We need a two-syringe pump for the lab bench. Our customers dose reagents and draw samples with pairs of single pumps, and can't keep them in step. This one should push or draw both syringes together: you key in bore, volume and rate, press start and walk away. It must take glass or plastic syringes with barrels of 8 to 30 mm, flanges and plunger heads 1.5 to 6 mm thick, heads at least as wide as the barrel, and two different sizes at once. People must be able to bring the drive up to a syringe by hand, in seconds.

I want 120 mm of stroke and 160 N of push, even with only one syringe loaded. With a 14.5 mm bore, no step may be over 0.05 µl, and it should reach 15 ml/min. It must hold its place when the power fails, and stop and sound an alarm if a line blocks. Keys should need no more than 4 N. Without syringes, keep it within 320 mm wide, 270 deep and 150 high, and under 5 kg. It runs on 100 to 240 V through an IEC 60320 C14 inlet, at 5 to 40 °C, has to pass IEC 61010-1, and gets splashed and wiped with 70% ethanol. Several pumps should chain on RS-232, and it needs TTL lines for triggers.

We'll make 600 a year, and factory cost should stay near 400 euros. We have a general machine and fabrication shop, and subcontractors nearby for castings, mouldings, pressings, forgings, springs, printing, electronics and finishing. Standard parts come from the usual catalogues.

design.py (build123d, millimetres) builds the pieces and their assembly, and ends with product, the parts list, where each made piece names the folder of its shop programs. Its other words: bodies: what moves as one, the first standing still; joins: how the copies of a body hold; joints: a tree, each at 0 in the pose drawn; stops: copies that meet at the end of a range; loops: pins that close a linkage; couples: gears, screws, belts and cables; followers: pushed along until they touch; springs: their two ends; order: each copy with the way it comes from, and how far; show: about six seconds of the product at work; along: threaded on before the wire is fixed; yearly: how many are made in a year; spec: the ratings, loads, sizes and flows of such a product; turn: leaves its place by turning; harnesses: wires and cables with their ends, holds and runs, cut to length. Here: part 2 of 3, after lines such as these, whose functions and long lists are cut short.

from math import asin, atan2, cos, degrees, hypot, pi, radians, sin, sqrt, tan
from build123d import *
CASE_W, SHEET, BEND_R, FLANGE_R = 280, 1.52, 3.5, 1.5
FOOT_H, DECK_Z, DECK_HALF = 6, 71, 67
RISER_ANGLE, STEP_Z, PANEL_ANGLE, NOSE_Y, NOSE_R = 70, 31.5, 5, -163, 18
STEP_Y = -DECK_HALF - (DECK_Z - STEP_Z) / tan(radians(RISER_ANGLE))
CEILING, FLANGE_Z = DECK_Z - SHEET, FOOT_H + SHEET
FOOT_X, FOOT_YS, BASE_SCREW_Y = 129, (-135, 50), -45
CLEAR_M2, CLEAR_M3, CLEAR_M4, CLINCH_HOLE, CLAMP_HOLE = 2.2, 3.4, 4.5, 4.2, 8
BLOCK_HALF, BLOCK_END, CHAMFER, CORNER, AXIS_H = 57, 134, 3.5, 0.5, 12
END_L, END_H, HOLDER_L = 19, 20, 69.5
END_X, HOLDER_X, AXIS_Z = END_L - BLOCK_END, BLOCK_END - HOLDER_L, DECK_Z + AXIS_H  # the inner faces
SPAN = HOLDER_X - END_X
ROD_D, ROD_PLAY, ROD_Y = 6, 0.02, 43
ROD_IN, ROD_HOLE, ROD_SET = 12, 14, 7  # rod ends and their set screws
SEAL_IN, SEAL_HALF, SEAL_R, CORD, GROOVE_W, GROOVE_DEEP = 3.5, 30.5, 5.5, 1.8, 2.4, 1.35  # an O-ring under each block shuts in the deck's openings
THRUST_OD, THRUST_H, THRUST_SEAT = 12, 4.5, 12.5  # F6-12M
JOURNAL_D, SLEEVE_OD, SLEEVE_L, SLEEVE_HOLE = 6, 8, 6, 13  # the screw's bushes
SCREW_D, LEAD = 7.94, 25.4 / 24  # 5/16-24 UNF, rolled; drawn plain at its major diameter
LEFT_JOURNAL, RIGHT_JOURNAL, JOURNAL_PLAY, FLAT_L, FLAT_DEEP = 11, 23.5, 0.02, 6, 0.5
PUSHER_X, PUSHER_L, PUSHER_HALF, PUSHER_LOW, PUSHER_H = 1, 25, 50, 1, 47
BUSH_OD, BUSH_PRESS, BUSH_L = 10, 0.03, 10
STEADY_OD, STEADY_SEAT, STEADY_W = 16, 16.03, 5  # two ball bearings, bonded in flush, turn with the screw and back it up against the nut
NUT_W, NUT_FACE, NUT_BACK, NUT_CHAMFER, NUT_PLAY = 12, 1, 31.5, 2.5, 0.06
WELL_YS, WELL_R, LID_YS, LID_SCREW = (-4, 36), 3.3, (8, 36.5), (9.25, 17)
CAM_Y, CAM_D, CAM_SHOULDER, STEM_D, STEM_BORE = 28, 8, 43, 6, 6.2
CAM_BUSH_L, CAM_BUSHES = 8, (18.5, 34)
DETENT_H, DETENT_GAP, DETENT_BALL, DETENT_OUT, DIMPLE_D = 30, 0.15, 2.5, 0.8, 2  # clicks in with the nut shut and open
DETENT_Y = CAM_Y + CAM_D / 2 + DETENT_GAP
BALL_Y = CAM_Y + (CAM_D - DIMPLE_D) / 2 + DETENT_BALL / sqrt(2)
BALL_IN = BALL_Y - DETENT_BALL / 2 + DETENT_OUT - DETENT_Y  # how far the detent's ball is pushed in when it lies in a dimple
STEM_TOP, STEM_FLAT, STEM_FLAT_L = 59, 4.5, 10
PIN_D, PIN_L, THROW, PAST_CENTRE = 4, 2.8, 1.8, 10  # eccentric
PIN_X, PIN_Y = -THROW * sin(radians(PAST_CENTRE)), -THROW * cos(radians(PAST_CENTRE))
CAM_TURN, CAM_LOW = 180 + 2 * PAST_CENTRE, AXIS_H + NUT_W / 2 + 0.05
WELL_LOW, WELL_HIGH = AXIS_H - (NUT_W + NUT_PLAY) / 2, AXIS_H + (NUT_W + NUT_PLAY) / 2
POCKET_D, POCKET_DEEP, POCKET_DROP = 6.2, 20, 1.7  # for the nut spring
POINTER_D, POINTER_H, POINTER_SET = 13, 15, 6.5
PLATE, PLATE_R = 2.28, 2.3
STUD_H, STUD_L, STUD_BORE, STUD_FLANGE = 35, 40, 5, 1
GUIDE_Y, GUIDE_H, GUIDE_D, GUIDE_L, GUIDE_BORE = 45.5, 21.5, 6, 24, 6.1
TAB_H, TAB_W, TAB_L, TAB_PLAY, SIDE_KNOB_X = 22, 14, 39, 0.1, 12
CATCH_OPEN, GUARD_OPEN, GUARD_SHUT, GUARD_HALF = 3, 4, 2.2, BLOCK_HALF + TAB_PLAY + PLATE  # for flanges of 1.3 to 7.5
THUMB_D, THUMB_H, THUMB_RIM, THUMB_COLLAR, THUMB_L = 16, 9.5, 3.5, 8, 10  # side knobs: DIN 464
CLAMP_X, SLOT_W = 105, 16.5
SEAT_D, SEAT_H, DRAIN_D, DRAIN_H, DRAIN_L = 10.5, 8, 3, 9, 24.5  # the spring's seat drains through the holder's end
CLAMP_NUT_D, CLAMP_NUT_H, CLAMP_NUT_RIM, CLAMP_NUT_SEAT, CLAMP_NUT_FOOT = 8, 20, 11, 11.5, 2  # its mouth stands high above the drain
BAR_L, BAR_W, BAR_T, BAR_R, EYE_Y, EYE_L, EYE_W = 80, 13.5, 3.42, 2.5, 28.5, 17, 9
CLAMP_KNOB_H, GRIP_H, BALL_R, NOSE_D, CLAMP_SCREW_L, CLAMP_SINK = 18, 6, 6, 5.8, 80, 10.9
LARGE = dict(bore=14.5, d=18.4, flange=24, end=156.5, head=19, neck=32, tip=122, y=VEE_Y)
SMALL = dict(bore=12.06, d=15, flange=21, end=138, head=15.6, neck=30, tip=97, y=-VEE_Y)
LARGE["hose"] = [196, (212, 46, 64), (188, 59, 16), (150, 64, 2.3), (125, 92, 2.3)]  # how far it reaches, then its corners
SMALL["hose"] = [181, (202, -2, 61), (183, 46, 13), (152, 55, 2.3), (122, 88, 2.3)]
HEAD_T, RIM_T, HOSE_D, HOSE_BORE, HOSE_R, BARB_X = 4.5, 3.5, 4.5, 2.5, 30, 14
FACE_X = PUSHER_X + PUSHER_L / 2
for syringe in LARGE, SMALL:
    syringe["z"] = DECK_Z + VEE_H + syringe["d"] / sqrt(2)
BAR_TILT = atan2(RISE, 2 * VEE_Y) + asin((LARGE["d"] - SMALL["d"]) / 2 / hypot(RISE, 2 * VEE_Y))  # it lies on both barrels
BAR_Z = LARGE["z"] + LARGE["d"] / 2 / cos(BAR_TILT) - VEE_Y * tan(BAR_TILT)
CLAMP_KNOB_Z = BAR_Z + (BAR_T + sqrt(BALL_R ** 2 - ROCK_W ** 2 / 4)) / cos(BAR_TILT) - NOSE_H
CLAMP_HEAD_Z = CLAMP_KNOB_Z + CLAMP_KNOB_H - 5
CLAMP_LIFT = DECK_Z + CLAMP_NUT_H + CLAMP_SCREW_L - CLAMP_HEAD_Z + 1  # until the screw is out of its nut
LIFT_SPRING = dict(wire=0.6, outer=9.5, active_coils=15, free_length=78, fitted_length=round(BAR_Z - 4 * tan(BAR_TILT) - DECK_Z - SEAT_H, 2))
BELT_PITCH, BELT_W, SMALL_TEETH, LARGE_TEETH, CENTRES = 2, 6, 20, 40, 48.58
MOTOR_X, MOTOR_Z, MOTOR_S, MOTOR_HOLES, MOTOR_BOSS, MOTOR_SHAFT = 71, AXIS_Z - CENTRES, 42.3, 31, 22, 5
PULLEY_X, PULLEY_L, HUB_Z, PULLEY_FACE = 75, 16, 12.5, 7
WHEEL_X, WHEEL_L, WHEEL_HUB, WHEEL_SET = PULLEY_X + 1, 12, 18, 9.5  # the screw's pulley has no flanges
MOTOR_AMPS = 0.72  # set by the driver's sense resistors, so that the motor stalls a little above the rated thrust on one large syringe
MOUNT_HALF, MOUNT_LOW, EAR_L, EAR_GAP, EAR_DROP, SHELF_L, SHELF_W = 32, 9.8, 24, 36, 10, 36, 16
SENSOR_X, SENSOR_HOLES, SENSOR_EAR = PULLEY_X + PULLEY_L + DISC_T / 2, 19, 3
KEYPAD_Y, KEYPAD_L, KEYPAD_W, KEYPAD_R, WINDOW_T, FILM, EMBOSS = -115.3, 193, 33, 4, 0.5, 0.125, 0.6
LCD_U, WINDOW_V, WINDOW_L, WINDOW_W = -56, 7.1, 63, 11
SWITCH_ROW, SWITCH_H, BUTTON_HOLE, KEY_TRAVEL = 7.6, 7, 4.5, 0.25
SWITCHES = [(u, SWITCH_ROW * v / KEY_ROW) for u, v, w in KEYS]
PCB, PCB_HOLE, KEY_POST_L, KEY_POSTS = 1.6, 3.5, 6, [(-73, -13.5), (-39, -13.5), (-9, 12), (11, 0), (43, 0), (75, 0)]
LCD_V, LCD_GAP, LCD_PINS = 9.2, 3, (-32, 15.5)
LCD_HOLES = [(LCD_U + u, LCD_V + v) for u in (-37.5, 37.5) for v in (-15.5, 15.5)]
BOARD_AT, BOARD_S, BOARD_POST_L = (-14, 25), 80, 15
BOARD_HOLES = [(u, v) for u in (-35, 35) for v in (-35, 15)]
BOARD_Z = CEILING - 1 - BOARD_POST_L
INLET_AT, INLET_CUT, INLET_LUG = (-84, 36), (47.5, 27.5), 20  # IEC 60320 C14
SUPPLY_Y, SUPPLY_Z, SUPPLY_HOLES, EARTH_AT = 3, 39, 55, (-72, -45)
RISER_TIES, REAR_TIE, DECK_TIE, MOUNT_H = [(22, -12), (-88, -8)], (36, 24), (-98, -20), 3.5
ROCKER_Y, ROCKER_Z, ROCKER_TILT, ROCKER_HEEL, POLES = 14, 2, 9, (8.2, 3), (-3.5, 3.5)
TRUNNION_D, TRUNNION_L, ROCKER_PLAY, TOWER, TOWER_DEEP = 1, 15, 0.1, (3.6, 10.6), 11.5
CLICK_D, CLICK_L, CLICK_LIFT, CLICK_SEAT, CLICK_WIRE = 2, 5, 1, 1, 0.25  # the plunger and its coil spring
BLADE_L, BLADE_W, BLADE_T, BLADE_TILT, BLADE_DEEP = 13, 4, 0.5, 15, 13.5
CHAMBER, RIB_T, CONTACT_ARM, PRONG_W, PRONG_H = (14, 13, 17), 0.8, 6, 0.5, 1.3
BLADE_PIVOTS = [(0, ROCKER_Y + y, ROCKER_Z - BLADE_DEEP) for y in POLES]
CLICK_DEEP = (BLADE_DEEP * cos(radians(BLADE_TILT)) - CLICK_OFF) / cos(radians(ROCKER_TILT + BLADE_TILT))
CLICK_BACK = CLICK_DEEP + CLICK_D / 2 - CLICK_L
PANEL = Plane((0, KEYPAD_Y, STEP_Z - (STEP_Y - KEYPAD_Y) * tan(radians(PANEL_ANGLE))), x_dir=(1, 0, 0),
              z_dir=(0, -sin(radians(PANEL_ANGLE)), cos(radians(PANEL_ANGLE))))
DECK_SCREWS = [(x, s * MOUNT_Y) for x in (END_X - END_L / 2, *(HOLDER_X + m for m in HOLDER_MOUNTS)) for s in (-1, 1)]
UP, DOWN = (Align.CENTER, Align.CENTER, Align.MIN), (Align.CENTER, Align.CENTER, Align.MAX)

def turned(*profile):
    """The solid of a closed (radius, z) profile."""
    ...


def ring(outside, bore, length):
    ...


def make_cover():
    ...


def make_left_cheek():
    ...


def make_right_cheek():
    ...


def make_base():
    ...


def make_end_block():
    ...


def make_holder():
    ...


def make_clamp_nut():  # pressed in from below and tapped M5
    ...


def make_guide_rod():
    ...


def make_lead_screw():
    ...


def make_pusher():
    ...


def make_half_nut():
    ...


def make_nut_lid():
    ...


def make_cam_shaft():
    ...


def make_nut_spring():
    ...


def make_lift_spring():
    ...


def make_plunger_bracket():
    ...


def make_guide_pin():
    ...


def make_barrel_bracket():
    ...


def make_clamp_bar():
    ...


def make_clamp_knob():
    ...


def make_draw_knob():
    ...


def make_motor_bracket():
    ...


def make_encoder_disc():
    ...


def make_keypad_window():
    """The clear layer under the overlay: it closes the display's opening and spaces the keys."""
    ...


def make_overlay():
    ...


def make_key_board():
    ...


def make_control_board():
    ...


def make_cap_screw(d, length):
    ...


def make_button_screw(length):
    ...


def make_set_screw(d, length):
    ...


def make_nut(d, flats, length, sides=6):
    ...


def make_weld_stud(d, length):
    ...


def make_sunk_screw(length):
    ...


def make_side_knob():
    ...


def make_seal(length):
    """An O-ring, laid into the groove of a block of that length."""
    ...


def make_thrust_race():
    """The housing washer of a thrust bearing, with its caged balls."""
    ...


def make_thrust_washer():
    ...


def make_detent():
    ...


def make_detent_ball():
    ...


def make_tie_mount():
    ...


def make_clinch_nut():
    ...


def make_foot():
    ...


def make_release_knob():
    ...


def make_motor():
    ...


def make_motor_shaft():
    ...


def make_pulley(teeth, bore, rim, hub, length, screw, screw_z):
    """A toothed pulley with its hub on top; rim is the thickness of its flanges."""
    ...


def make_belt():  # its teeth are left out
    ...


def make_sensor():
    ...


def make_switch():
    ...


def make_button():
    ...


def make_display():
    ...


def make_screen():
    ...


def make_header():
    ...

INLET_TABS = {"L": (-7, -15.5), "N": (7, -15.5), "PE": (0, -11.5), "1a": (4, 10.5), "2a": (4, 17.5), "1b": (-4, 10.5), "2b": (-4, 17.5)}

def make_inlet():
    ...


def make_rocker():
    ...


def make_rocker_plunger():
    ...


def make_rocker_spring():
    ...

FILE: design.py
def make_contact_blade():
    with BuildPart() as blade:
        with BuildSketch(Plane.XY.offset(RIB_T / 2)):
            Rectangle(BLADE_L, BLADE_W)
            with GridLocations(0, BLADE_W, 1, 2):  # notches for the prongs
                Rectangle(RIB_T + BLADE_T + ROCKER_PLAY, 2 * (PRONG_W + ROCKER_PLAY), mode=Mode.SUBTRACT)
        extrude(amount=BLADE_T)
    return blade.part


TERMINALS = {name: (32, 7.62 * i - 18.7, 15) for i, name in enumerate(("L", "N", "PE", "V-", "V+"))}


def make_supply():
    with BuildPart() as supply:
        Box(78, 51, 1.5, align=UP)
        with Locations((-7, 0)):
            Box(64, 51, 28, align=UP)
        with Locations((31, -3.5)):
            Box(12, 39.6, 15, align=UP)
            with GridLocations(0, 7.62, 1, 6):
                Box(12, 1.2, 21, align=UP)
        with Locations(*TERMINALS.values()):
            Cylinder(2.6, 2.5, align=UP)
        with Locations((-7, 0, 28)), GridLocations(8, 8, 6, 4):
            Hole(2.5, 1)
        with GridLocations(SUPPLY_HOLES, 0, 2, 1):
            Cylinder(1.5, 3, align=UP, mode=Mode.SUBTRACT)
    return supply.part


def make_terminal_cover():  # it lifts for wiring; drawn shut
    with BuildPart() as cover:
        with BuildSketch(Plane.XZ.offset(3.5)):
            Polygon((25, 27.5), (25, 26.3), (37.8, 26.3), (37.8, 20.5), (39, 20.5), (39, 27.5), align=None)
        extrude(amount=19.8, both=True)
    return cover.part


# The user's ware; z runs along the product's x
def make_barrel(s):
    r, start = s["d"] / 2, HOLDER_X - RIM_T
    with BuildPart() as barrel:
        add(turned((s["bore"] / 2, start), (s["flange"] / 2, start), (s["flange"] / 2, HOLDER_X), (r, HOLDER_X), (r, s["end"] - 1.5),
                   (4, s["end"]), (2, s["end"]), (2, s["end"] - 3.5), (s["bore"] / 2, s["end"] - 3.5)))
        fillet(barrel.edges().filter_by(GeomType.CIRCLE).filter_by(lambda e: e.radius > r + 1), 1.2)
        fillet(barrel.edges().filter_by(GeomType.CIRCLE).filter_by(lambda e: abs(e.radius - r) < 0.01).sort_by(Axis.Z)[-1], 2.5)
    return barrel.part


def make_plunger(s):
    r, back = s["bore"] / 2 - 0.02, FACE_X + HEAD_T
    with BuildPart() as plunger:
        add(turned((0, FACE_X), (s["head"] / 2, FACE_X), (s["head"] / 2, back), (4.5, back), (4.5, s["neck"] - 1.5), (r, s["neck"]),
                   (r, s["tip"]), (0, s["tip"])))
        fillet(plunger.edges().filter_by(GeomType.CIRCLE).filter_by(lambda e: e.radius > r + 1), 0.8)
    return plunger.part


def make_luer_tip():  # male Luer lock, ISO 80369-7
    return turned((1, -3.5), (1.97, -3.5), (1.97, 0), (4, 0), (4.75, 0.8), (4.75, 7), (4, 7), (4, 1.5), (2.21, 1.5), (1.98, 9.2), (1, 9.2))


def make_luer_adapter():  # female Luer lock, ISO 80369-7, to a hose barb
    with BuildPart() as adapter:
        add(turned((2.145, 3.7), (3.89, 3.7), (3.89, 4.9), (3.35, 4.9), (3.35, 9.2), (4.5, 9.2), (4.5, BARB_X - 0.8), (3.5, BARB_X), (1.25, BARB_X),
                   (1.25, BARB_X + 3), (1.5, BARB_X + 3), (1.1, BARB_X + 7), (0.75, BARB_X + 7), (0.75, 11.7), (1.905, 11.7)))
        with BuildSketch():  # flats for the fingers
            RegularPolygon(4, 6, major_radius=False)
        extrude(amount=BARB_X + 7, mode=Mode.INTERSECT)
    return adapter.part


def make_hose(s):
    start, (reach, *corners) = (s["end"] + BARB_X, s["y"], s["z"]), s["hose"]
    with BuildPart() as hose:
        with BuildLine():
            FilletPolyline(start, (reach, s["y"], s["z"]), *corners, radius=HOSE_R)
        with BuildSketch(Plane(start, z_dir=(1, 0, 0))):
            Circle(HOSE_D / 2)
            Circle(HOSE_BORE / 2, mode=Mode.SUBTRACT)
        sweep()
    return hose.part


def along_x(x, y=0, z=0, way=1):
    """The place of a piece whose z runs along the product's x."""
    return Plane((x, y, z), x_dir=(0, 0, -way), z_dir=(way, 0, 0)).location


def along_y(x, y, z, way=1):
    return Plane((x, y, z), x_dir=(0, 0, -1), z_dir=(0, way, 0)).location


def hanging(x, y, z):
    """The place of a piece whose z points down."""
    return Location((x, y, z), (0, 180, 0))


PUSHER, KEYPAD = Pos(PUSHER_X, 0, DECK_Z), PANEL.location
KEY_BOARD = KEYPAD * Pos(0, 0, -KEY_POST_L - PCB)
DISPLAY = KEY_BOARD * Pos(LCD_U, LCD_V, -LCD_GAP)
BOARD = hanging(*BOARD_AT, BOARD_Z)
INLET = along_y(INLET_AT[0], DECK_HALF, INLET_AT[1])
ROCKER = INLET * Location((0, ROCKER_Y, ROCKER_Z), (0, -ROCKER_TILT, 0))
BLADES = [INLET * Location(pivot, (0, BLADE_TILT, 0)) for pivot in BLADE_PIVOTS]
SUPPLY = Plane((SHEET - CASE_W / 2, SUPPLY_Y, SUPPLY_Z), x_dir=(0, -1, 0), z_dir=(1, 0, 0)).location
MOTOR = along_x(MOTOR_X, 0, MOTOR_Z)
RISER = Location((0, STEP_Y, STEP_Z), (RISER_ANGLE + 180, 0, 0))  # z points into the case
TIE_MOUNTS = [*[RISER * Pos(*place, SHEET) for place in RISER_TIES], Location((REAR_TIE[0], DECK_HALF - SHEET, REAR_TIE[1]), (90, 0, 0)),
              hanging(*DECK_TIE, CEILING) * Rot(0, 0, 90)]
EARTH_NUTS, EARTH_RINGS = (1, 5.5, 10), (4.2, 8.7)  # below the deck: each earth wire has its own ring, lock washer and nut
LID_Z = WELL_LOW - SHEET
CATCH_X, GUARD_X = FACE_X + HEAD_T, HOLDER_X - RIM_T - PLATE
SIDE_KNOBS = [along_y(HOLDER_X + SIDE_KNOB_X, s * GUARD_HALF, DECK_Z + TAB_H, s) for s in (-1, 1)]
BASE_NUTS = [(s * FOOT_X, y) for y in (*FOOT_YS, BASE_SCREW_Y) for s in (-1, 1)]

if __name__ == "__main__":
    m3x6, m3x8, m4x10, m4x12 = make_button_screw(6), make_button_screw(8), make_cap_screw(4, 10), make_cap_screw(4, 12)
    rod, rod_screw = make_guide_rod(), make_set_screw(4, 8)
    bush, sleeve = ring(BUSH_OD + BUSH_PRESS, ROD_D + 0.02, BUSH_L), ring(SLEEVE_OD + BUSH_PRESS, JOURNAL_D + 0.02, SLEEVE_L)  # as pressed in on a mandrel
    cam_bush, inner, outer = ring(BUSH_OD + BUSH_PRESS, CAM_D + 0.03, CAM_BUSH_L), ring(10.6, 8, STEADY_W), ring(STEADY_OD, 11, STEADY_W)
    race, washer, clinch_nut = make_thrust_race(), make_thrust_washer(), make_clinch_nut()
    switch, button, side_knob, tip, adapter = make_switch(), make_button(), make_side_knob(), make_luer_tip(), make_luer_adapter()
    bearings = [along_x(END_X - THRUST_H, 0, AXIS_Z), along_x(HOLDER_X + THRUST_H, 0, AXIS_Z, -1)]
    steadies = [along_x(PUSHER_X + way * PUSHER_L / 2, 0, AXIS_Z, -way) for way in (-1, 1)]
    assembly = Compound(children=[
        Location() * make_cover(),  # Cover-1
        Pos(-CASE_W / 2, 0, 0) * make_left_cheek(),  # Left cheek-1
        Pos(CASE_W / 2, 0, 0) * make_right_cheek(),  # Right cheek-1
        *[Pos(x, y, FLANGE_Z + SHEET) * clinch_nut for x, y in BASE_NUTS],  # Clinch nut
        Pos(0, 0, FOOT_H) * make_base(),  # Base-1
        *[Pos(x, y, FOOT_H) * make_foot() for x, y in BASE_NUTS[:4]],  # Foot
        *[hanging(x, y, FOOT_H - 2.2) * m3x8 for x, y in BASE_NUTS[:4]],  # Foot screw
        *[hanging(x, y, FOOT_H) * ring(6, 3.2, 0.4) for x, y in BASE_NUTS[4:]],  # Base washer
        *[hanging(x, y, FOOT_H - 0.4) * m3x6 for x, y in BASE_NUTS[4:]],  # Base screw
        Pos(END_X, 0, DECK_Z) * make_end_block(),  # End block-1
        Pos(HOLDER_X, 0, DECK_Z) * make_holder(),  # Holder-1
        Pos(END_X - END_L / 2, 0, DECK_Z + GROOVE_DEEP / 2) * make_seal(END_L),  # End block seal-1
        Pos(HOLDER_X + HOLDER_L / 2, 0, DECK_Z + GROOVE_DEEP / 2) * make_seal(HOLDER_L),  # Holder seal-1
        Pos(CLAMP_X, 0, DECK_Z) * make_clamp_nut(),  # Clamp nut-1
        *[hanging(x, y, CEILING) * m4x10 for x, y in DECK_SCREWS[:2] + DECK_SCREWS[4:]],  # Block screw
        *[hanging(x, y, CEILING - PLATE) * m4x12 for x, y in DECK_SCREWS[2:4]],  # Bracket screw
        *[along_x(END_X - ROD_IN, s * ROD_Y, AXIS_Z) * rod for s in (-1, 1)],  # Guide rod
        *[hanging(x, s * ROD_Y, AXIS_Z - ROD_D / 2 - 8) * rod_screw for x in (HOLDER_X + ROD_SET, END_X - ROD_SET) for s in (-1, 1)],  # Rod screw
        along_x(END_X, 0, AXIS_Z) * make_lead_screw(),  # Lead screw-1
        *[place * race for place in bearings],  # Thrust bearing
        *[place * washer for place in bearings],  # Shaft washer
        *[place * Pos(0, 0, -SLEEVE_L) * sleeve for place in bearings],  # Screw bush
        PUSHER * make_pusher(),  # Pusher-1
        *[along_x(PUSHER_X + way * PUSHER_L / 2, s * ROD_Y, AXIS_Z, -way) * bush for way in (-1, 1) for s in (-1, 1)],  # Slide bush
        *[place * inner for place in steadies],  # Inner ring
        *[place * outer for place in steadies],  # Outer ring
        Pos(PUSHER_X, 0, AXIS_Z) * make_half_nut(),  # Half nut-1
        along_y(PUSHER_X, NUT_BACK - POCKET_DEEP, AXIS_Z - POCKET_DROP) * make_nut_spring(),  # Nut spring-1
        PUSHER * Pos(0, 0, LID_Z) * make_nut_lid(),  # Nut lid-1
        *[PUSHER * hanging(s * LID_SCREW[0], LID_SCREW[1], LID_Z) * m3x6 for s in (-1, 1)],  # Lid screw
        PUSHER * Pos(0, CAM_Y, 0) * make_cam_shaft(),  # Cam shaft-1
        *[PUSHER * Pos(0, CAM_Y, z) * cam_bush for z in CAM_BUSHES],  # Cam bush
        PUSHER * along_y(0, DETENT_Y, DETENT_H, -1) * make_detent(),  # Detent-1
        PUSHER * along_y(0, DETENT_Y + BALL_IN, DETENT_H, -1) * make_detent_ball(),  # Detent ball-1
        PUSHER * Pos(0, CAM_Y, PUSHER_H + 0.5) * make_release_knob(),  # Release knob-1
        PUSHER * along_y(0, CAM_Y + STEM_FLAT - STEM_D / 2 + 4, PUSHER_H + 0.5 + POINTER_SET) * make_set_screw(3, 4),  # Release screw-1
        Pos(CATCH_X, 0, DECK_Z) * make_plunger_bracket(),  # Plunger bracket-1
        along_x(CATCH_X, 0, DECK_Z + STUD_H, -1) * make_weld_stud(4, STUD_L),  # Draw stud-1
        *[along_x(CATCH_X, s * GUIDE_Y, DECK_Z + GUIDE_H, -1) * make_guide_pin() for s in (-1, 1)],  # Guide pin
        along_x(FACE_X - PUSHER_L, 0, DECK_Z + STUD_H, -1) * make_draw_knob(),  # Draw knob-1
        Pos(GUARD_X, 0, DECK_Z) * make_barrel_bracket(),  # Barrel bracket-1
        *[place * side_knob for place in SIDE_KNOBS],  # Side knob
        Pos(CLAMP_X, 0, DECK_Z + SEAT_H) * make_lift_spring(),  # Lift spring-1
        Location((CLAMP_X, BAR_T / 2 * sin(BAR_TILT), BAR_Z + BAR_T / 2 * sin(BAR_TILT) * tan(BAR_TILT)), (degrees(BAR_TILT), 0, 0)) * make_clamp_bar(),  # Clamp bar-1
        Pos(CLAMP_X, 0, CLAMP_KNOB_Z) * make_clamp_knob(),  # Clamp knob-1
        Pos(CLAMP_X, 0, CLAMP_HEAD_Z) * make_cap_screw(5, CLAMP_SCREW_L),  # Clamp screw-1
        Pos(MOTOR_X, 0, 0) * make_motor_bracket(),  # Motor bracket-1
        MOTOR * make_motor(),  # Motor-1
        MOTOR * make_motor_shaft(),  # Motor shaft-1
        *[MOTOR * Pos(a * MOTOR_HOLES / 2, b * MOTOR_HOLES / 2, PLATE) * m3x6 for a in (-1, 1) for b in (-1, 1)],  # Motor screw
        along_x(PULLEY_X, 0, MOTOR_Z) * make_pulley(SMALL_TEETH, MOTOR_SHAFT, 1, 16, PULLEY_L, 3, HUB_Z),  # Motor pulley-1
        along_y(PULLEY_X + HUB_Z, MOTOR_SHAFT / 2 - FLAT_DEEP + 5, MOTOR_Z) * make_set_screw(3, 5),  # Motor pulley screw-1
        along_x(WHEEL_X, 0, AXIS_Z) * make_pulley(LARGE_TEETH, JOURNAL_D, 0, WHEEL_HUB, WHEEL_L, 3, WHEEL_SET),  # Screw pulley-1
        along_y(WHEEL_X + WHEEL_SET, JOURNAL_D / 2 - FLAT_DEEP + 5, AXIS_Z) * make_set_screw(3, 5),  # Screw pulley screw-1
        along_x(WHEEL_X + PULLEY_FACE / 2, 0, AXIS_Z) * make_belt(),  # Belt-1
        along_x(PULLEY_X + PULLEY_L, 0, MOTOR_Z) * make_encoder_disc(),  # Encoder disc-1
        Pos(SENSOR_X, 0, MOUNT_LOW + PLATE) * make_sensor(),  # Slot sensor-1
        *[Pos(SENSOR_X + s * SENSOR_HOLES / 2, 0, MOUNT_LOW + PLATE + SENSOR_EAR) * m3x6 for s in (-1, 1)],  # Sensor screw
        KEYPAD * make_keypad_window(),  # Keypad window-1
        KEYPAD * Pos(0, 0, WINDOW_T) * make_overlay(),  # Overlay-1
        *[KEYPAD * hanging(u, v, 0) * ring(CLINCH_HOLE, 3, KEY_POST_L) for u, v in KEY_POSTS],  # Key board post
        KEY_BOARD * make_key_board(),  # Key board-1
        *[KEY_BOARD * hanging(u, v, 0) * m3x6 for u, v in KEY_POSTS],  # Key board screw
        *[KEY_BOARD * Pos(u, v, PCB) * switch for u, v in SWITCHES],  # Key switch
        *[KEY_BOARD * Pos(u, v, PCB) * button for u, v in SWITCHES],  # Key button
        DISPLAY * make_display(),  # Display-1
        DISPLAY * make_screen(),  # Screen-1
        DISPLAY * Pos(LCD_PINS[0] + 7.5 * 2.54, LCD_PINS[1], LCD_GAP) * make_header(),  # Display header-1
        *[KEY_BOARD * Pos(u, v, -LCD_GAP) * ring(4, CLEAR_M2, LCD_GAP) for u, v in LCD_HOLES],  # Display spacer
        *[KEY_BOARD * Pos(u, v, PCB) * make_cap_screw(2, 10) for u, v in LCD_HOLES],  # Display screw
        *[KEY_BOARD * hanging(u, v, -LCD_GAP - PCB) * make_nut(2, 4, 1.6) for u, v in LCD_HOLES],  # Display nut
        *[BOARD * Pos(u, v, -BOARD_POST_L - 1) * make_weld_stud(3, 8) for u, v in BOARD_HOLES],  # Board stud
        *[BOARD * Pos(u, v, -BOARD_POST_L) * make_nut(3, 5.5, BOARD_POST_L) for u, v in BOARD_HOLES],  # Board post
        BOARD * make_control_board(),  # Control board-1
        *[BOARD * Pos(u, v, PCB) * m3x6 for u, v in BOARD_HOLES],  # Board screw
        SUPPLY * make_supply(),  # Supply-1
        SUPPLY * make_terminal_cover(),  # Terminal cover-1
        *[SUPPLY * hanging(s * SUPPLY_HOLES / 2, 0, -SHEET) * make_button_screw(4) for s in (-1, 1)],  # Supply screw
        INLET * make_inlet(),  # Inlet-1
        ROCKER * make_rocker(),  # Rocker-1
        *[ROCKER * Pos(0, y, -CLICK_BACK) * make_rocker_spring() for y in POLES],  # Rocker spring
        *[ROCKER * Pos(0, y, -CLICK_DEEP) * make_rocker_plunger() for y in POLES],  # Rocker plunger
        *[place * make_contact_blade() for place in BLADES],  # Contact blade
        *[INLET * hanging(s * INLET_LUG, 0, -SHEET) * clinch_nut for s in (-1, 1)],  # Inlet nut
        *[INLET * Pos(s * INLET_LUG, 0, 3) * make_sunk_screw(8) for s in (-1, 1)],  # Inlet screw
        hanging(*EARTH_AT, CEILING) * make_weld_stud(4, 16),  # Earth stud-1
        *[hanging(*EARTH_AT, CEILING - drop) * make_nut(4, 7, 3.2) for drop in EARTH_NUTS],  # Earth nut
        *[hanging(*EARTH_AT, CEILING - drop + 0.5) * ring(8, 4.3, 0.5) for drop in EARTH_NUTS[1:]],  # Earth washer
        *[place * make_tie_mount() for place in TIE_MOUNTS],  # Tie mount
        along_x(0, LARGE["y"], LARGE["z"]) * make_barrel(LARGE),  # Large barrel-1
        along_x(0, LARGE["y"], LARGE["z"]) * make_plunger(LARGE),  # Large plunger-1
        along_x(0, SMALL["y"], SMALL["z"]) * make_barrel(SMALL),  # Small barrel-1
        along_x(0, SMALL["y"], SMALL["z"]) * make_plunger(SMALL),  # Small plunger-1
        *[along_x(s["end"], s["y"], s["z"]) * tip for s in (LARGE, SMALL)],  # Luer tip
        *[along_x(s["end"], s["y"], s["z"]) * adapter for s in (LARGE, SMALL)],  # Luer adapter
        Location() * make_hose(LARGE),  # Rear hose-1
        Location() * make_hose(SMALL),  # Front hose-1
    ])


def copies(name, count, first=1):
    return [f"{name}-{i}" for i in range(first, first + count)]


def made(name, material, finish, **more):
    return name, {"folder": name.lower().replace(" ", "_"), "material": material, "finish": finish, **more}


def bought(name, sold_as, material=None, finish=None, grams=None, **more):
    given = {"material": material, "finish": finish, "grams": grams}
    return name, {"bought": sold_as, **{key: value for key, value in given.items() if value}, **more}


def thread(d, pitch, start, end, male=False):
    return {"male": male, "d": d, "pitch": pitch, "from": start, "to": end}


def at(place, *point):
    return list((place * Pos(*point)).position)


def put(names, way=None, travel=30, **more):
    return {"put": [names] if isinstance(names, str) else names, **({"from": way, "travel": travel} if way else {}), **more}


def group(name, *steps):
    return {"group": name, "steps": list(steps)}


def joint(name, kind, on, point, axis, travel=None, **more):
    return {"name": name, "type": kind, "on": on, "moves": name, "at": point, "axis": axis, **({"range": travel} if travel else {}), **more}


def terminals(on, by, places, *names):
    """Wire ends that leave the named tabs or screws toward the front."""
    pins = {name: places[name] for name in names}
    return {"on": on, "by": by, "at": [sum(c) / len(names) for c in zip(*pins.values())], "out": FRONT, "pins": pins}


def tabs(*names):
    return terminals("Inlet-1", "spade 4.8", TABS, *names)


def forks(*names):
    return {**terminals("Supply-1", "fork M3", SCREWS, *names), "row": X}


def plug(ref, board="Control board-1"):
    return {"board": board, "ref": ref}


def earth_ring(number, out):
    return {"on": "Earth stud-1", "by": "ring M4", "at": [*EARTH_AT, CEILING - EARTH_RINGS[number - 1]], "out": out, "row": BELOW}


def harness(name, start, end, run, wires, after="Board screw-4", cover=None, mount=None, along=None):
    holds = {"tie": {"tie": f"Tie mount-{mount}", "at": at(TIE_MOUNTS[mount - 1], 0, 0, MOUNT_H + 2), "along": along}} if mount else {}
    return {"name": name, "after": after, "ends": {"a": start, "b": end}, "holds": holds, "wires": wires,
            "runs": [{"via": ["a", *run, "b"], **({"cover": cover} if cover else {})}]}


def pin_to_pin(colours, size, amps):
    return [[net, f"a.{pin}", f"b.{pin}", f"{size} {colour}", amps] for pin, (net, colour) in enumerate(colours.items(), 1)]


def act(name, moves, grip, point, by, *curve):
    return {"act": name, "joint": moves, "from": curve[0][0], "to": curve[-1][0], "grip": grip, "at": point, "hold": "Cover-1",
            "by": by, "curve": list(curve), "source": "worked"}


X, Y, Z, LEFT, FRONT, BELOW = [1, 0, 0], [0, 1, 0], [0, 0, 1], [-1, 0, 0], [0, -1, 0], [0, 0, -1]
OUT, IN = list(PANEL.z_dir), list(-PANEL.z_dir)
STEEL, ALUMINIUM, WHITE, BLACK = "steel DC01", "aluminium 6061-T6", "#e9ebee paint", "#26272a anodised aluminium"
STEPPER = "stepper motor NEMA 17, 40 long, 1.8 degrees, 1.7 A, 0.42 N m, D shaft 5, with leads"
MAINS = "IEC appliance inlet with two-pole switch and slow 1 A fuse, C14, 10 A, screwed; rocker 3 N, on two springs of 0.62 N/mm, free length 9.5"
POWER = "enclosed power supply 24 V 25 W, 1.1 A, 78 x 51 x 28"
RACE, DETENT = "thrust ball bearing F6-12M, 6 x 12 x 4.5, 2.2 kN static", "ball plunger M4 x 9, slot, steel, 4 to 9 N"
LCD, TACT = "backlit character LCD, 16 x 1, 80 x 36, 5 V 0.15 W", "surface-mount tact switch, 6 square, 7 high, 1 N"
POINTER = "pointer knob for shaft 6 mm, 13 x 15, brass insert tapped M3"
STROKE = [END_X - FACE_X + PUSHER_L, GUARD_X - CATCH_X - PLATE]
PER_DEGREE = LEAD / 360
RATIO = LARGE_TEETH / SMALL_TEETH
DOSE = 28
LOOSE, PARK = 720, 9 / 0.8 * 360  # turns of a side knob, and of the clamp knob until the bar can swing
DRAW_TURN = CATCH_OPEN / 0.7 * 360
FREED = {"clamp knob": PARK, "clamp bar.turn": 90}
TABS = {name: at(INLET, *place, -24) for name, place in INLET_TABS.items()}
SCREWS = {name: at(SUPPLY, *place) for name, place in TERMINALS.items()}
MOTOR_LEADS = {"A2": "green", "A1": "black", "B1": "red", "B2": "blue"}
KEY_WIRES = {"GND": "black", "+5V": "red", "SDA": "white", "SCL": "yellow"}
RELEASE_AT, CLAMP_AT = [PUSHER_X, CAM_Y, DECK_Z + PUSHER_H + POINTER_H / 2], [CLAMP_X, 0, CLAMP_KNOB_Z + CLAMP_KNOB_H - GRIP_H / 2]
ON_CAM = ["Nut spring-1", ["Cam shaft-1", "Half nut-1"], ["Cam shaft-1", "Detent ball-1"]]
BELT_OFF = WHEEL_L + 0.3 - (PULLEY_FACE - BELT_W) / 2  # how far the belt slides until it clears the screw's pulley
ON_BLADES = [*copies("Rocker spring", 2), *[[f"Rocker plunger-{i}", f"Contact blade-{i}"] for i in (1, 2)]]
ON_BAR = ["Lift spring-1", ["Clamp knob-1", "Clamp bar-1"]]
ON_BARRELS = [*ON_BAR, ["Clamp screw-1", "Clamp nut-1"], ["Clamp bar-1", "Large barrel-1"], ["Clamp bar-1", "Small barrel-1"]]
THRUST = 178
PRESSURE = round(10 * THRUST / sum(pi * s["bore"] ** 2 / 4 for s in (LARGE, SMALL)), 1)  # bar, with both lines blocked
SENSOR_LEADS = {"+5V": "red", "SLOT": "white", "GND": "black"}

product = {
    "name": "Two-syringe infusion and withdrawal pump",
    "yearly": 600,
    "pieces": dict([
        made("Cover", STEEL, WHITE), made("Left cheek", STEEL, WHITE), made("Right cheek", STEEL, WHITE),
        made("Base", "galvanised steel DX51D", "zinc steel"), made("Motor bracket", STEEL, "zinc steel"),
        made("End block", ALUMINIUM, BLACK), made("Holder", ALUMINIUM, BLACK), made("Pusher", ALUMINIUM, BLACK),
        made("Guide rod", "stainless steel 303", "polished stainless steel"),
        made("Lead screw", "stainless steel 304", "stainless steel", threads=[thread(SCREW_D, LEAD, [0, 0, 0], [0, 0, SPAN], True)]),
        made("Half nut", "phosphor bronze", "bronze"), made("Clamp nut", "phosphor bronze", "bronze"),
        made("Cam shaft", "stainless steel 303", "stainless steel"), made("Nut lid", "stainless steel 304", "stainless steel"),
        made("Nut spring", "spring steel", "steel"), made("Lift spring", "stainless steel 304", "stainless steel"),
        *[made(name, "stainless steel 17-4PH", "blackened steel") for name in ("Plunger bracket", "Clamp bar")],  # aged sheet, H1150
        made("Barrel bracket", "stainless steel 304", "blackened steel"), made("Guide pin", "stainless steel 304", "blackened steel"),
        made("Clamp knob", ALUMINIUM, BLACK), made("Draw knob", ALUMINIUM, BLACK),
        made("Encoder disc", "stainless steel 304", "stainless steel"),
        made("Overlay", "PET", "#2b3033 plastic", flexible=True), made("Keypad window", "PC", "clear"),
        made("Key board", "FR4", "green"), made("Control board", "FR4", "green"),
        bought("Clinch nut", "CLINCH M3"), bought("Inlet nut", "CLINCH M3"), bought("Key board post", f"STANDOFF M3x{KEY_POST_L}"),
        bought("Draw stud", f"weld stud M4 x {STUD_L}, ISO 13918 PT, stainless A2", "stainless steel 304", "stainless steel", 3.3,
               threads=[thread(4, 0.7, [0, 0, STUD_FLANGE], [0, 0, STUD_L], True)]),
        bought("Foot screw", "ISO7380 M3x8"), bought("Supply screw", "ISO7380 M3x4"), bought("Inlet screw", "ISO10642 M3x8"),
        # Screws and nuts on the drive and the pusher are set with thread locker
        *[bought(name, "ISO7380 M3x6") for name in ("Base screw", "Lid screw", "Key board screw", "Board screw", "Motor screw", "Sensor screw")],
        *[bought(name, f"serrated lock washer M{d}, DIN 6798 A", "spring steel", "zinc steel", grams) for name, d, grams in (("Base washer", 3, 0.05), ("Earth washer", 4, 0.12))],
        bought("Block screw", "ISO4762 M4x10"), bought("Bracket screw", "ISO4762 M4x12"), bought("Rod screw", "ISO4026 M4x8"),
        bought("Side knob", f"knurled thumb screw M4 x {THUMB_L}, with collar, head 16 x 9.5, DIN 464, blackened", "stainless steel 303", "blackened steel", 8.5,
               threads=[thread(4, 0.7, [0, 0, 0], [0, 0, -THUMB_L], True)]),
        bought("Clamp screw", f"fully threaded socket cap screw M5 x {CLAMP_SCREW_L}, 10.9, zinc-nickel plated", "bolt steel 23MnB4", "zinc steel", 11,
               threads=[thread(5, 0.8, [0, 0, 0], [0, 0, -CLAMP_SCREW_L], True)]),
        bought("Tie mount", "self-adhesive cable tie mount 12.5 x 12.5", "PA6", "white plastic", 0.3),
        bought("Display screw", "ISO4762 M2x10"), bought("Display nut", "ISO4032 M2"), bought("Earth nut", "ISO4032 M4"),
        bought("Inner ring", "BEARING 688"), bought("Outer ring", "BEARING 688"),
        bought("Thrust bearing", RACE, "bearing steel 100Cr6", "ground steel", 1.4), bought("Shaft washer", RACE, "bearing steel 100Cr6", "ground steel", 0.8),
        bought("Detent", DETENT, "mild steel S235", "blackened steel", 0.7, threads=[thread(4, 0.7, [0, 0, -9], [0, 0, 0], True)]),
        bought("Detent ball", DETENT, "bearing steel 100Cr6", "hardened steel", 0.06),
        *[bought(f"{block} seal", f"O-ring {bore} x {CORD}, EPDM 70", "rubber EPDM", "black rubber") for block, bore in (("End block", 41), ("Holder", 73))],
        bought("Foot", "rubber foot 12 x 6, screw hole M3, 3 kg", "rubber", "black rubber", 0.9),
        bought("Slide bush", "sintered bronze bush 6 x 10 x 10", "sintered bronze", "bronze", 3.3),
        *[bought(name, f"wrapped composite bush {size}", "mild steel strip with sintered bronze and PTFE lining", "tin-plated steel", grams)
          for name, size, grams in (("Screw bush", "6 x 8 x 6", 1), ("Cam bush", "8 x 10 x 8", 1.7))],
        bought("Release knob", POINTER, "ABS", "black plastic", 3, threads=[thread(3, 0.5, [0, 3, POINTER_SET], [0, POINTER_D / 2, POINTER_SET])]),
        bought("Release screw", "ISO4026 M3x4"),
        bought("Motor", STEPPER, "laminated steel", "black paint", 276,
               threads=[thread(3, 0.5, [a * MOTOR_HOLES / 2, b * MOTOR_HOLES / 2, 0], [a * MOTOR_HOLES / 2, b * MOTOR_HOLES / 2, -4.5]) for a in (-1, 1) for b in (-1, 1)]),
        bought("Motor shaft", STEPPER, "stainless steel 303", "ground steel", 4),
        bought("Motor pulley", "GT2 pulley, 20 teeth, bore 5", "aluminium 6061", "aluminium", 6, threads=[thread(3, 0.5, [0, 2.5, HUB_Z], [0, 8, HUB_Z])]),
        bought("Screw pulley", "GT2 pulley, 40 teeth, bore 6, no flanges", "aluminium 6061", "aluminium", 11,
               threads=[thread(3, 0.5, [0, JOURNAL_D / 2, WHEEL_SET], [0, WHEEL_HUB / 2, WHEEL_SET])]),
        bought("Motor pulley screw", "ISO4026 M3x5"), bought("Screw pulley screw", "ISO4026 M3x5"),
        bought("Belt", "timing belt round-tooth 2 mm, 6 wide, endless, 158 long, 79 teeth", "rubber", "black rubber", 1.2, flexible=True),
        bought("Slot sensor", "slotted optical sensor 5 V, 3 mm gap, two holes 3.2 at 19, with leads", "PC", "black plastic", 3),
        bought("Key switch", TACT, "PA6", "black plastic", 0.25), bought("Key button", TACT, "acetal", "grey plastic", 0.05),

        bought("Display", LCD, "FR4", "black", 30), bought("Screen", LCD, "glass", "#a9c4b4, lit", 2),
        bought("Display header", "pin header 1x16, 2.54 mm pitch, straight", "brass", "black plastic", 1),
        bought("Display spacer", "round spacer M2 x 3, bore 2.2, outside 4, nylon", "PA6", "white plastic", 0.03),
        bought("Board stud", "weld stud M3 x 8, ISO 13918 PT, steel 4.8, copper plated", "mild steel S235", "copper plated steel", 0.4,
               threads=[thread(3, 0.5, [0, 0, 1], [0, 0, 8], True)]),
        bought("Earth stud", "weld stud M4 x 16, ISO 13918 PT, steel 4.8, copper plated", "mild steel S235", "copper plated steel", 1.4,
               threads=[thread(4, 0.7, [0, 0, 1], [0, 0, 16], True)]),
        bought("Board post", "brass hexagon spacer M3 x 15, tapped through", "brass", "brass", 2.6,
               threads=[thread(3, 0.5, [0, 0, 0], [0, 0, BOARD_POST_L])]),
        bought("Supply", POWER, "aluminium", "aluminium", 170,
               threads=[thread(3, 0.5, [s * SUPPLY_HOLES / 2, 0, 0], [s * SUPPLY_HOLES / 2, 0, 3]) for s in (-1, 1)]),
        bought("Terminal cover", POWER, "PC", "clear", 1), bought("Inlet", MAINS, "PA6", "black plastic", 28), bought("Rocker", MAINS, "PC", "red plastic", 1.5),
        bought("Rocker plunger", MAINS, "acetal", "white plastic", 0.02), bought("Contact blade", MAINS, "brass", "silver", 0.2),
        bought("Rocker spring", MAINS, "spring steel", "steel", 0.03),
        *[bought(f"{size} {part}", f"{part} of a {ml} ml glass syringe", "borosilicate glass 3.3", "#e2e7ee ground, milky", prop=True)
          for size, ml in (("Large", 10), ("Small", 5)) for part in ("barrel", "plunger")],
        bought("Luer tip", "male Luer tip of a glass syringe, ISO 80369-7", "stainless steel 316", "chrome", 2, prop=True, threads=[thread(8, 2.5, [0, 0, 1.5], [0, 0, 7])]),
        bought("Luer adapter", "female Luer, ISO 80369-7, to 2.5 mm barb", "stainless steel 316", "chrome", 3, prop=True),
        *[bought(name, "silicone tube 4.5 x 2.5", "silicone", "#d5dbe6 silicone", tube=HOSE_D, prop=True) for name in ("Rear hose", "Front hose")],
    ]),
    "bodies": {
        "frame": ["Cover-1"],
        "motor": ["Motor shaft-1", "Motor pulley-1", "Motor pulley screw-1", "Encoder disc-1"],
        "screw": ["Lead screw-1", *copies("Shaft washer", 2), "Screw pulley-1", "Screw pulley screw-1"],
        "pusher": ["Pusher-1", *copies("Slide bush", 4), *copies("Outer ring", 2), *copies("Cam bush", 2), "Detent-1", "Nut lid-1", *copies("Lid screw", 2), "Nut spring-1"],
        **{f"steady {i}": [f"Inner ring-{i}"] for i in (1, 2)},
        "detent": ["Detent ball-1"],
        "half nut": ["Half nut-1"],
        "release": ["Cam shaft-1", "Release knob-1", "Release screw-1"],
        "plunger bracket": ["Plunger bracket-1", "Draw stud-1", *copies("Guide pin", 2)],
        "draw knob": ["Draw knob-1"],
        "barrel bracket": ["Barrel bracket-1"],
        "front knob": ["Side knob-1"],
        "rear knob": ["Side knob-2"],
        "clamp knob": ["Clamp knob-1", "Clamp screw-1"],
        "clamp bar": ["Clamp bar-1"],
        "large syringe": ["Large barrel-1", "Luer tip-1", "Luer adapter-1", "Rear hose-1"],
        "small syringe": ["Small barrel-1", "Luer tip-2", "Luer adapter-2", "Front hose-1"],
        "large plunger": ["Large plunger-1"],
        "small plunger": ["Small plunger-1"],
        "rocker": ["Rocker-1", *copies("Rocker spring", 2)],
        **{f"{name.lower()} {i}": [f"{name}-{i}"] for name in ("Rocker plunger", "Contact blade") for i in (1, 2)},
        **{f"key {i + 1}": [name] for i, name in enumerate(copies("Key button", 16))},
    },
    "joins": [
        *[[name, "Cover-1", "weld"] for name in ("Left cheek-1", "Right cheek-1", "Earth stud-1", *copies("Board stud", 4))],  # TIG seams, stud welds
        *[[nut, ("Left cheek-1", "Right cheek-1")[i % 2], "press"] for i, nut in enumerate(copies("Clinch nut", 6))],
        *[[post, "Cover-1", "press"] for post in copies("Key board post", 6) + copies("Inlet nut", 2)],
        *[[name, "Pusher-1", "press"] for name in copies("Slide bush", 4) + copies("Cam bush", 2)],
        *[[name, "Pusher-1", "glue"] for name in copies("Outer ring", 2)],  # retaining compound
        *[[name, "Plunger bracket-1", "weld"] for name in ("Draw stud-1", *copies("Guide pin", 2))],  # a stud weld; TIG plugs, dressed flush
        ["Screw bush-1", "End block-1", "press"], ["Screw bush-2", "Holder-1", "press"], ["Clamp nut-1", "Holder-1", "press"],
        ["Encoder disc-1", "Motor pulley-1", "glue"], ["Keypad window-1", "Cover-1", "glue"], ["Overlay-1", "Keypad window-1", "glue"],
        *[[name, "Key board-1", "solder"] for name in (*copies("Key switch", 16), "Display header-1")],
        ["Display header-1", "Display-1", "solder"],
        *[[name, "Cover-1", "glue"] for name in copies("Tie mount", 4)],
        ["Clamp screw-1", "Clamp knob-1", "glue"],  # thread locker
        *[[f"Luer tip-{i}", barrel, "glue"] for i, barrel in ((1, "Large barrel-1"), (2, "Small barrel-1"))],
        *[[f"Luer adapter-{i}", other, "press"] for i, hose in ((1, "Rear hose-1"), (2, "Front hose-1")) for other in (f"Luer tip-{i}", hose)],  # a locked taper and a barb
    ],
    "joints": [
        joint("motor", "hinge", "frame", [MOTOR_X, 0, MOTOR_Z], LEFT, [RATIO * x / PER_DEGREE for x in STROKE]),
        joint("screw", "hinge", "frame", [END_X, 0, AXIS_Z], LEFT, [x / PER_DEGREE for x in STROKE]),
        joint("pusher", "slide", "frame", [PUSHER_X, ROD_Y, AXIS_Z], X, STROKE),
        joint("release", "hinge", "pusher", [PUSHER_X, CAM_Y, DECK_Z + PUSHER_H], Z, [0, CAM_TURN], holds_by=["Detent ball-1", "Cam shaft-1"]),
        joint("detent", "slide", "pusher", [PUSHER_X, BALL_Y, DECK_Z + DETENT_H], Y, [-BALL_IN, DETENT_OUT - BALL_IN]),
        *[joint(f"steady {i}", "hinge", "pusher", [PUSHER_X + way * (PUSHER_L - STEADY_W) / 2, 0, AXIS_Z], LEFT) for i, way in ((1, -1), (2, 1))],
        joint("half nut", "slide", "pusher", [PUSHER_X, NUT_BACK / 2, AXIS_Z], Y, [-THROW - PIN_Y, THROW - PIN_Y]),
        joint("plunger bracket", "slide", "pusher", [CATCH_X, GUIDE_Y, DECK_Z + GUIDE_H], X, [STUD_FLANGE - HEAD_T, CATCH_OPEN], after={"draw knob": DRAW_TURN},
              holds_by=["Draw knob-1", "Pusher-1"]),
        joint("draw knob", "screw", "plunger bracket", [FACE_X - PUSHER_L, 0, DECK_Z + STUD_H], LEFT, [0, (STUD_L - PUSHER_L - HEAD_T) / 0.7 * 360], pitch=0.7, comes_out=True),
        *[joint(name, "screw", "frame", at(place, 0, 0, 0), way, [0, (THUMB_L - PLATE - TAB_PLAY) / 0.7 * 360], pitch=0.7, comes_out=True)
          for name, place, way in zip(("front knob", "rear knob"), SIDE_KNOBS, (FRONT, Y))],
        joint("barrel bracket", "slide", "frame", [HOLDER_X + SIDE_KNOB_X, -BLOCK_HALF, DECK_Z + TAB_H], LEFT, [-GUARD_SHUT, GUARD_OPEN],
              after={"front knob": LOOSE, "rear knob": LOOSE}, holds_by=["Side knob-1", "Barrel bracket-1"]),
        joint("clamp knob", "screw", "frame", [CLAMP_X, 0, DECK_Z + CLAMP_NUT_H / 2], Z, [z / 0.8 * 360 for z in (-CLAMP_SINK, CLAMP_LIFT)], pitch=0.8, comes_out=True),
        joint("clamp bar", "turn-slide", "frame", [CLAMP_X, 0, BAR_Z], Z, {"slide": [-CLAMP_SINK, CLAMP_LIFT], "turn": [0, 90]}, after={"clamp knob": PARK}),
        *[joint(f"{size} syringe", "slide", "frame", [CLAMP_X, s["y"], s["z"]], Z, [0, 80], loose=True, after=FREED) for size, s in (("large", LARGE), ("small", SMALL))],
        *[joint(f"{size} plunger", "slide", f"{size} syringe", [HOLDER_X, s["y"], s["z"]], X, [HOLDER_X - RIM_T - s["tip"], s["end"] - 3.5 - s["tip"]], comes_out=True)
          for size, s in (("large", LARGE), ("small", SMALL))],
        joint("rocker", "hinge", "frame", at(ROCKER, 0, 0, 0), LEFT, [0, 2 * ROCKER_TILT], holds_by=["Rocker plunger-1", "Contact blade-1"]),
        *[joint(f"rocker plunger {i}", "slide", "rocker", at(ROCKER, 0, y, -CLICK_DEEP), list(Plane(ROCKER).z_dir), [0, CLICK_LIFT]) for i, y in enumerate(POLES, 1)],
        *[joint(f"contact blade {i}", "hinge", "frame", at(place, 0, 0, 0), X, [0, 2 * BLADE_TILT]) for i, place in enumerate(BLADES, 1)],
        *[joint(f"key {i + 1}", "slide", "frame", at(KEYPAD, *place, 0), IN, [0, KEY_TRAVEL]) for i, place in enumerate(SWITCHES)],
    ],
    "loops": [{"between": ["half nut", "release"], "type": "slot", "along": X, "axis": Z, "at": [PUSHER_X + PIN_X, CAM_Y + PIN_Y, AXIS_Z + NUT_W / 2 - PIN_L / 2]}],
    "stops": [
        {"joint": "pusher", "at": STROKE[0], "between": ["Pusher-1", "End block-1"]},
        {"joint": "pusher", "at": STROKE[1], "between": ["Plunger bracket-1", "Barrel bracket-1"]},
        *[{"joint": "release", "at": end, "between": ["Cam shaft-1", "Half nut-1"]} for end in (0, CAM_TURN)],
        *[{"joint": "rocker", "at": end, "between": ["Rocker-1", "Inlet-1"]} for end in (0, 2 * ROCKER_TILT)],
    ],
    "couples": [
        {"follows": "screw", "drive": "motor", "between": ["Screw pulley-1", "Motor pulley-1"], "belt": "Belt-1", "ratio": 1 / RATIO},
        {"follows": "pusher", "drive": "screw", "ratio": PER_DEGREE, "between": ["Half nut-1", "Lead screw-1"]},  # it lets go when the nut opens
    ],
    "followers": [
        {"joint": "clamp bar.slide", "between": ["Clamp bar-1", "Clamp knob-1"], "toward": 1},
        {"joint": "detent", "between": ["Detent ball-1", "Cam shaft-1"], "toward": -1},
        *[{"joint": f"rocker plunger {i}", "between": [f"Rocker plunger-{i}", f"Contact blade-{i}"], "toward": -1} for i in (1, 2)],
        *[{"joint": f"contact blade {i}", "between": [f"Contact blade-{i}", f"Rocker plunger-{i}"], "toward": 1} for i in (1, 2)],
    ],
    "springs": [
        {"copy": "Nut spring-1", "from": ["half nut", [PUSHER_X, NUT_BACK - POCKET_DEEP, AXIS_Z - POCKET_DROP]], "to": ["pusher", [PUSHER_X, WELL_YS[1], AXIS_Z - POCKET_DROP]]},
        {"copy": "Lift spring-1", "from": ["frame", [CLAMP_X, 0, DECK_Z + SEAT_H]], "to": ["clamp bar", [CLAMP_X, 0, DECK_Z + SEAT_H + LIFT_SPRING["fitted_length"]]]},
        *[{"copy": f"Rocker spring-{i}", "from": [f"rocker plunger {i}", at(ROCKER, 0, y, -CLICK_BACK)], "to": ["rocker", at(ROCKER, 0, y, -CLICK_SEAT)]}
          for i, y in enumerate(POLES, 1)],
    ],
    "harnesses": [
        harness("Switch links", tabs("L", "N"), tabs("1a", "2a"), [50, [-81, 14, 36]],
                [["L", "a.L", "b.1a", "0.75 mm2 brown", 0.4], ["N", "a.N", "b.2a", "0.75 mm2 blue", 0.4]], "Inlet screw-2", "ties"),
        harness("Mains", tabs("1b", "2b"), forks("L", "N"), [65, [-100, 5, 48], "tie", 72, [-102, -46, 60], [-113, -56, 55]],
                [["L1", "a.1b", "b.L", "0.75 mm2 brown", 0.4], ["N1", "a.2b", "b.N", "0.75 mm2 blue", 0.4]], "Tie mount-4", "sleeve", 4, FRONT),
        harness("Earth", tabs("PE"), earth_ring(1, Y), [90, [-70, 10, 44], [-72, -12, 62]], [["PE", "a.PE", "b.1", "0.75 mm2 green-yellow"]], "Earth nut-1"),
        harness("Supply earth", earth_ring(2, LEFT), forks("PE"), [70, [-94, -50, 52], [-104, -60, 44], [-116, -57, 42]],
                [["PE", "a.1", "b.PE", "0.75 mm2 green-yellow"]], "Earth nut-2"),
        harness("Low voltage", forks("V+", "V-"), plug("J1"), [60, [-118, -62, 31], "tie", 110, [-62, -58, 28], [-50, -12, 20]],
                [["VIN", "a.V+", "b.1", "AWG22 red", 1], ["GND", "a.V-", "b.2", "AWG22 black", 1]], cover="twisted", mount=2, along=X),
        harness("Motor leads", {"on": "Motor-1", "by": "lead", "at": [MOTOR_X - 35, -MOTOR_S / 2, MOTOR_Z], "out": FRONT, "row": Z, "pitch": 1.4},
                plug("J3"), [85, [26, -37, 30], [6, -26, 24]], pin_to_pin(MOTOR_LEADS, "AWG24", MOTOR_AMPS), cover="twisted"),
        harness("Sensor leads", {"on": "Slot sensor-1", "by": "lead", "at": [SENSOR_X + 4, 3.5, MOUNT_LOW + PLATE + 4], "out": Y, "row": Z, "pitch": 1.2},
                plug("J4"), [100, [88, 36, 16], [64, 57, 21], "tie", 85, [19, 46, 24], [21, 14, 26]],
                pin_to_pin(SENSOR_LEADS, "AWG26", 0.02), cover="twisted", mount=3, along=LEFT),
        harness("Key cable", plug("J2", "Key board-1"), plug("J5"), [62, [56, -66, 27], "tie", 105, [-10, -60, 34], [-27, -25, 26]],
                pin_to_pin(KEY_WIRES, "AWG26", 0.05), cover="twisted", mount=1, along=LEFT),
    ],
    "order": [
        put("Cover-1"), put(copies("Key board post", 6), OUT), put(copies("Inlet nut", 2), FRONT), put(["Earth stud-1", *copies("Board stud", 4)], BELOW, 70),
        group("left cheek", put("Left cheek-1"), put(copies("Clinch nut", 6)[0::2], Z, 10)), put("@left cheek", LEFT),
        group("right cheek", put("Right cheek-1"), put(copies("Clinch nut", 6)[1::2], Z, 10)), put("@right cheek", X),
        group("mechanism",
              put("Holder-1"), put("Screw bush-2", LEFT), put("Clamp nut-1", BELOW), put(["Thrust bearing-2", "Shaft washer-2"], LEFT),
              group("screw pulley", put("Screw pulley-1"), put("Screw pulley screw-1", Y)), put("@screw pulley", BELOW, 35),
              put("Lead screw-1", LEFT, 35), put(copies("Guide rod", 2), LEFT), put(copies("Rod screw", 2), BELOW),
              group("pusher",
                    put("Pusher-1"), put([*copies("Slide bush", 2), "Inner ring-1", "Outer ring-1"], LEFT), put([*copies("Slide bush", 2, 3), "Inner ring-2", "Outer ring-2"], X),
                    put("Cam bush-2", BELOW, 50), put("Cam bush-1", BELOW, 35), put("Cam shaft-1", BELOW, 65), put(["Detent-1", "Detent ball-1"], Y),
                    group("nut", put("Half nut-1"), put("Nut spring-1", Y)), put("@nut", BELOW),
                    put("Nut lid-1", BELOW), put(copies("Lid screw", 2), BELOW), put("Release knob-1", Z), put("Release screw-1", Y),
                    group("plunger bracket", put("Plunger bracket-1"), put("Draw stud-1", LEFT), put(copies("Guide pin", 2), LEFT)),
                    put("@plunger bracket", X, 50), put("Draw knob-1", LEFT)),
              put("@pusher", LEFT, 160), put(["Thrust bearing-1", "Shaft washer-1"], LEFT),
              group("end block", put("End block-1"), put("Screw bush-1", X)), put("@end block", LEFT), put(copies("Rod screw", 2, 3), BELOW),
              put(["End block seal-1", "Holder seal-1"], BELOW)),
        put("@mechanism", Z, 50), *[put(copies("Block screw", 2, i), path=[[0, 0, -20], [inward, 0, 0], [0, 0, -55]]) for i, inward in ((1, 15), (3, -15))],
        group("drive",
              put("Motor bracket-1"), put("Slot sensor-1", Z), put(copies("Sensor screw", 2), Z),
              group("motor",
                    put(["Motor-1", "Motor shaft-1"]), put("Motor pulley-1", X), put("Motor pulley screw-1", Y), put("Encoder disc-1", X),
                    put("Belt-1", in_place="wound")),  # hung loose over the pulley
              put("@motor", Z, 70), put(copies("Motor screw", 4), X, 40)),
        put("@drive", path=[[BELT_OFF, 0, 0], [0, 0, -100]]), put(copies("Bracket screw", 2), BELOW, 75),  # the belt slides onto the screw's pulley
        group("key board",
              put("Key board-1"), put(copies("Key switch", 16) + copies("Key button", 16), OUT), put(["Display header-1", *copies("Display spacer", 4)], IN),
              put(["Display-1", "Screen-1"], IN), put(copies("Display screw", 4), OUT), put(copies("Display nut", 4), IN)),
        put("@key board", IN, 40), put(copies("Key board screw", 6), IN), put("Keypad window-1", OUT), put("Overlay-1", OUT),
        put(["Supply-1", "Terminal cover-1"], path=[[20, 0, 0], [0, 0, -65]]), put(copies("Supply screw", 2), LEFT),
        put(["Inlet-1", "Rocker-1", *copies("Rocker spring", 2), *copies("Rocker plunger", 2), *copies("Contact blade", 2)], Y, 40), put(copies("Inlet screw", 2), Y),
        *[put(f"Tie mount-{i}", path=[[0, 20, -7], [0, 0, -45]]) for i in (1, 2)], put("Tie mount-3", path=[[0, -10, 0], [0, 0, -35]]), put("Tie mount-4", BELOW, 70),
        *[put(name, BELOW, 70) for name in ("Earth nut-1", "Earth washer-1", "Earth nut-2", "Earth washer-2", "Earth nut-3")],
        put(copies("Board post", 4), BELOW, 70), put("Control board-1", path=[[0, -7, 0], [0, 0, -60]]), put(copies("Board screw", 4), BELOW, 60),
        put("Base-1", BELOW), put(copies("Base washer", 2), BELOW), put(copies("Base screw", 2), BELOW),  # these earth the base
        put(copies("Foot", 4), BELOW), put(copies("Foot screw", 4), BELOW),
        put("Barrel bracket-1", Z, 45), put("Side knob-1", FRONT), put("Side knob-2", Y),
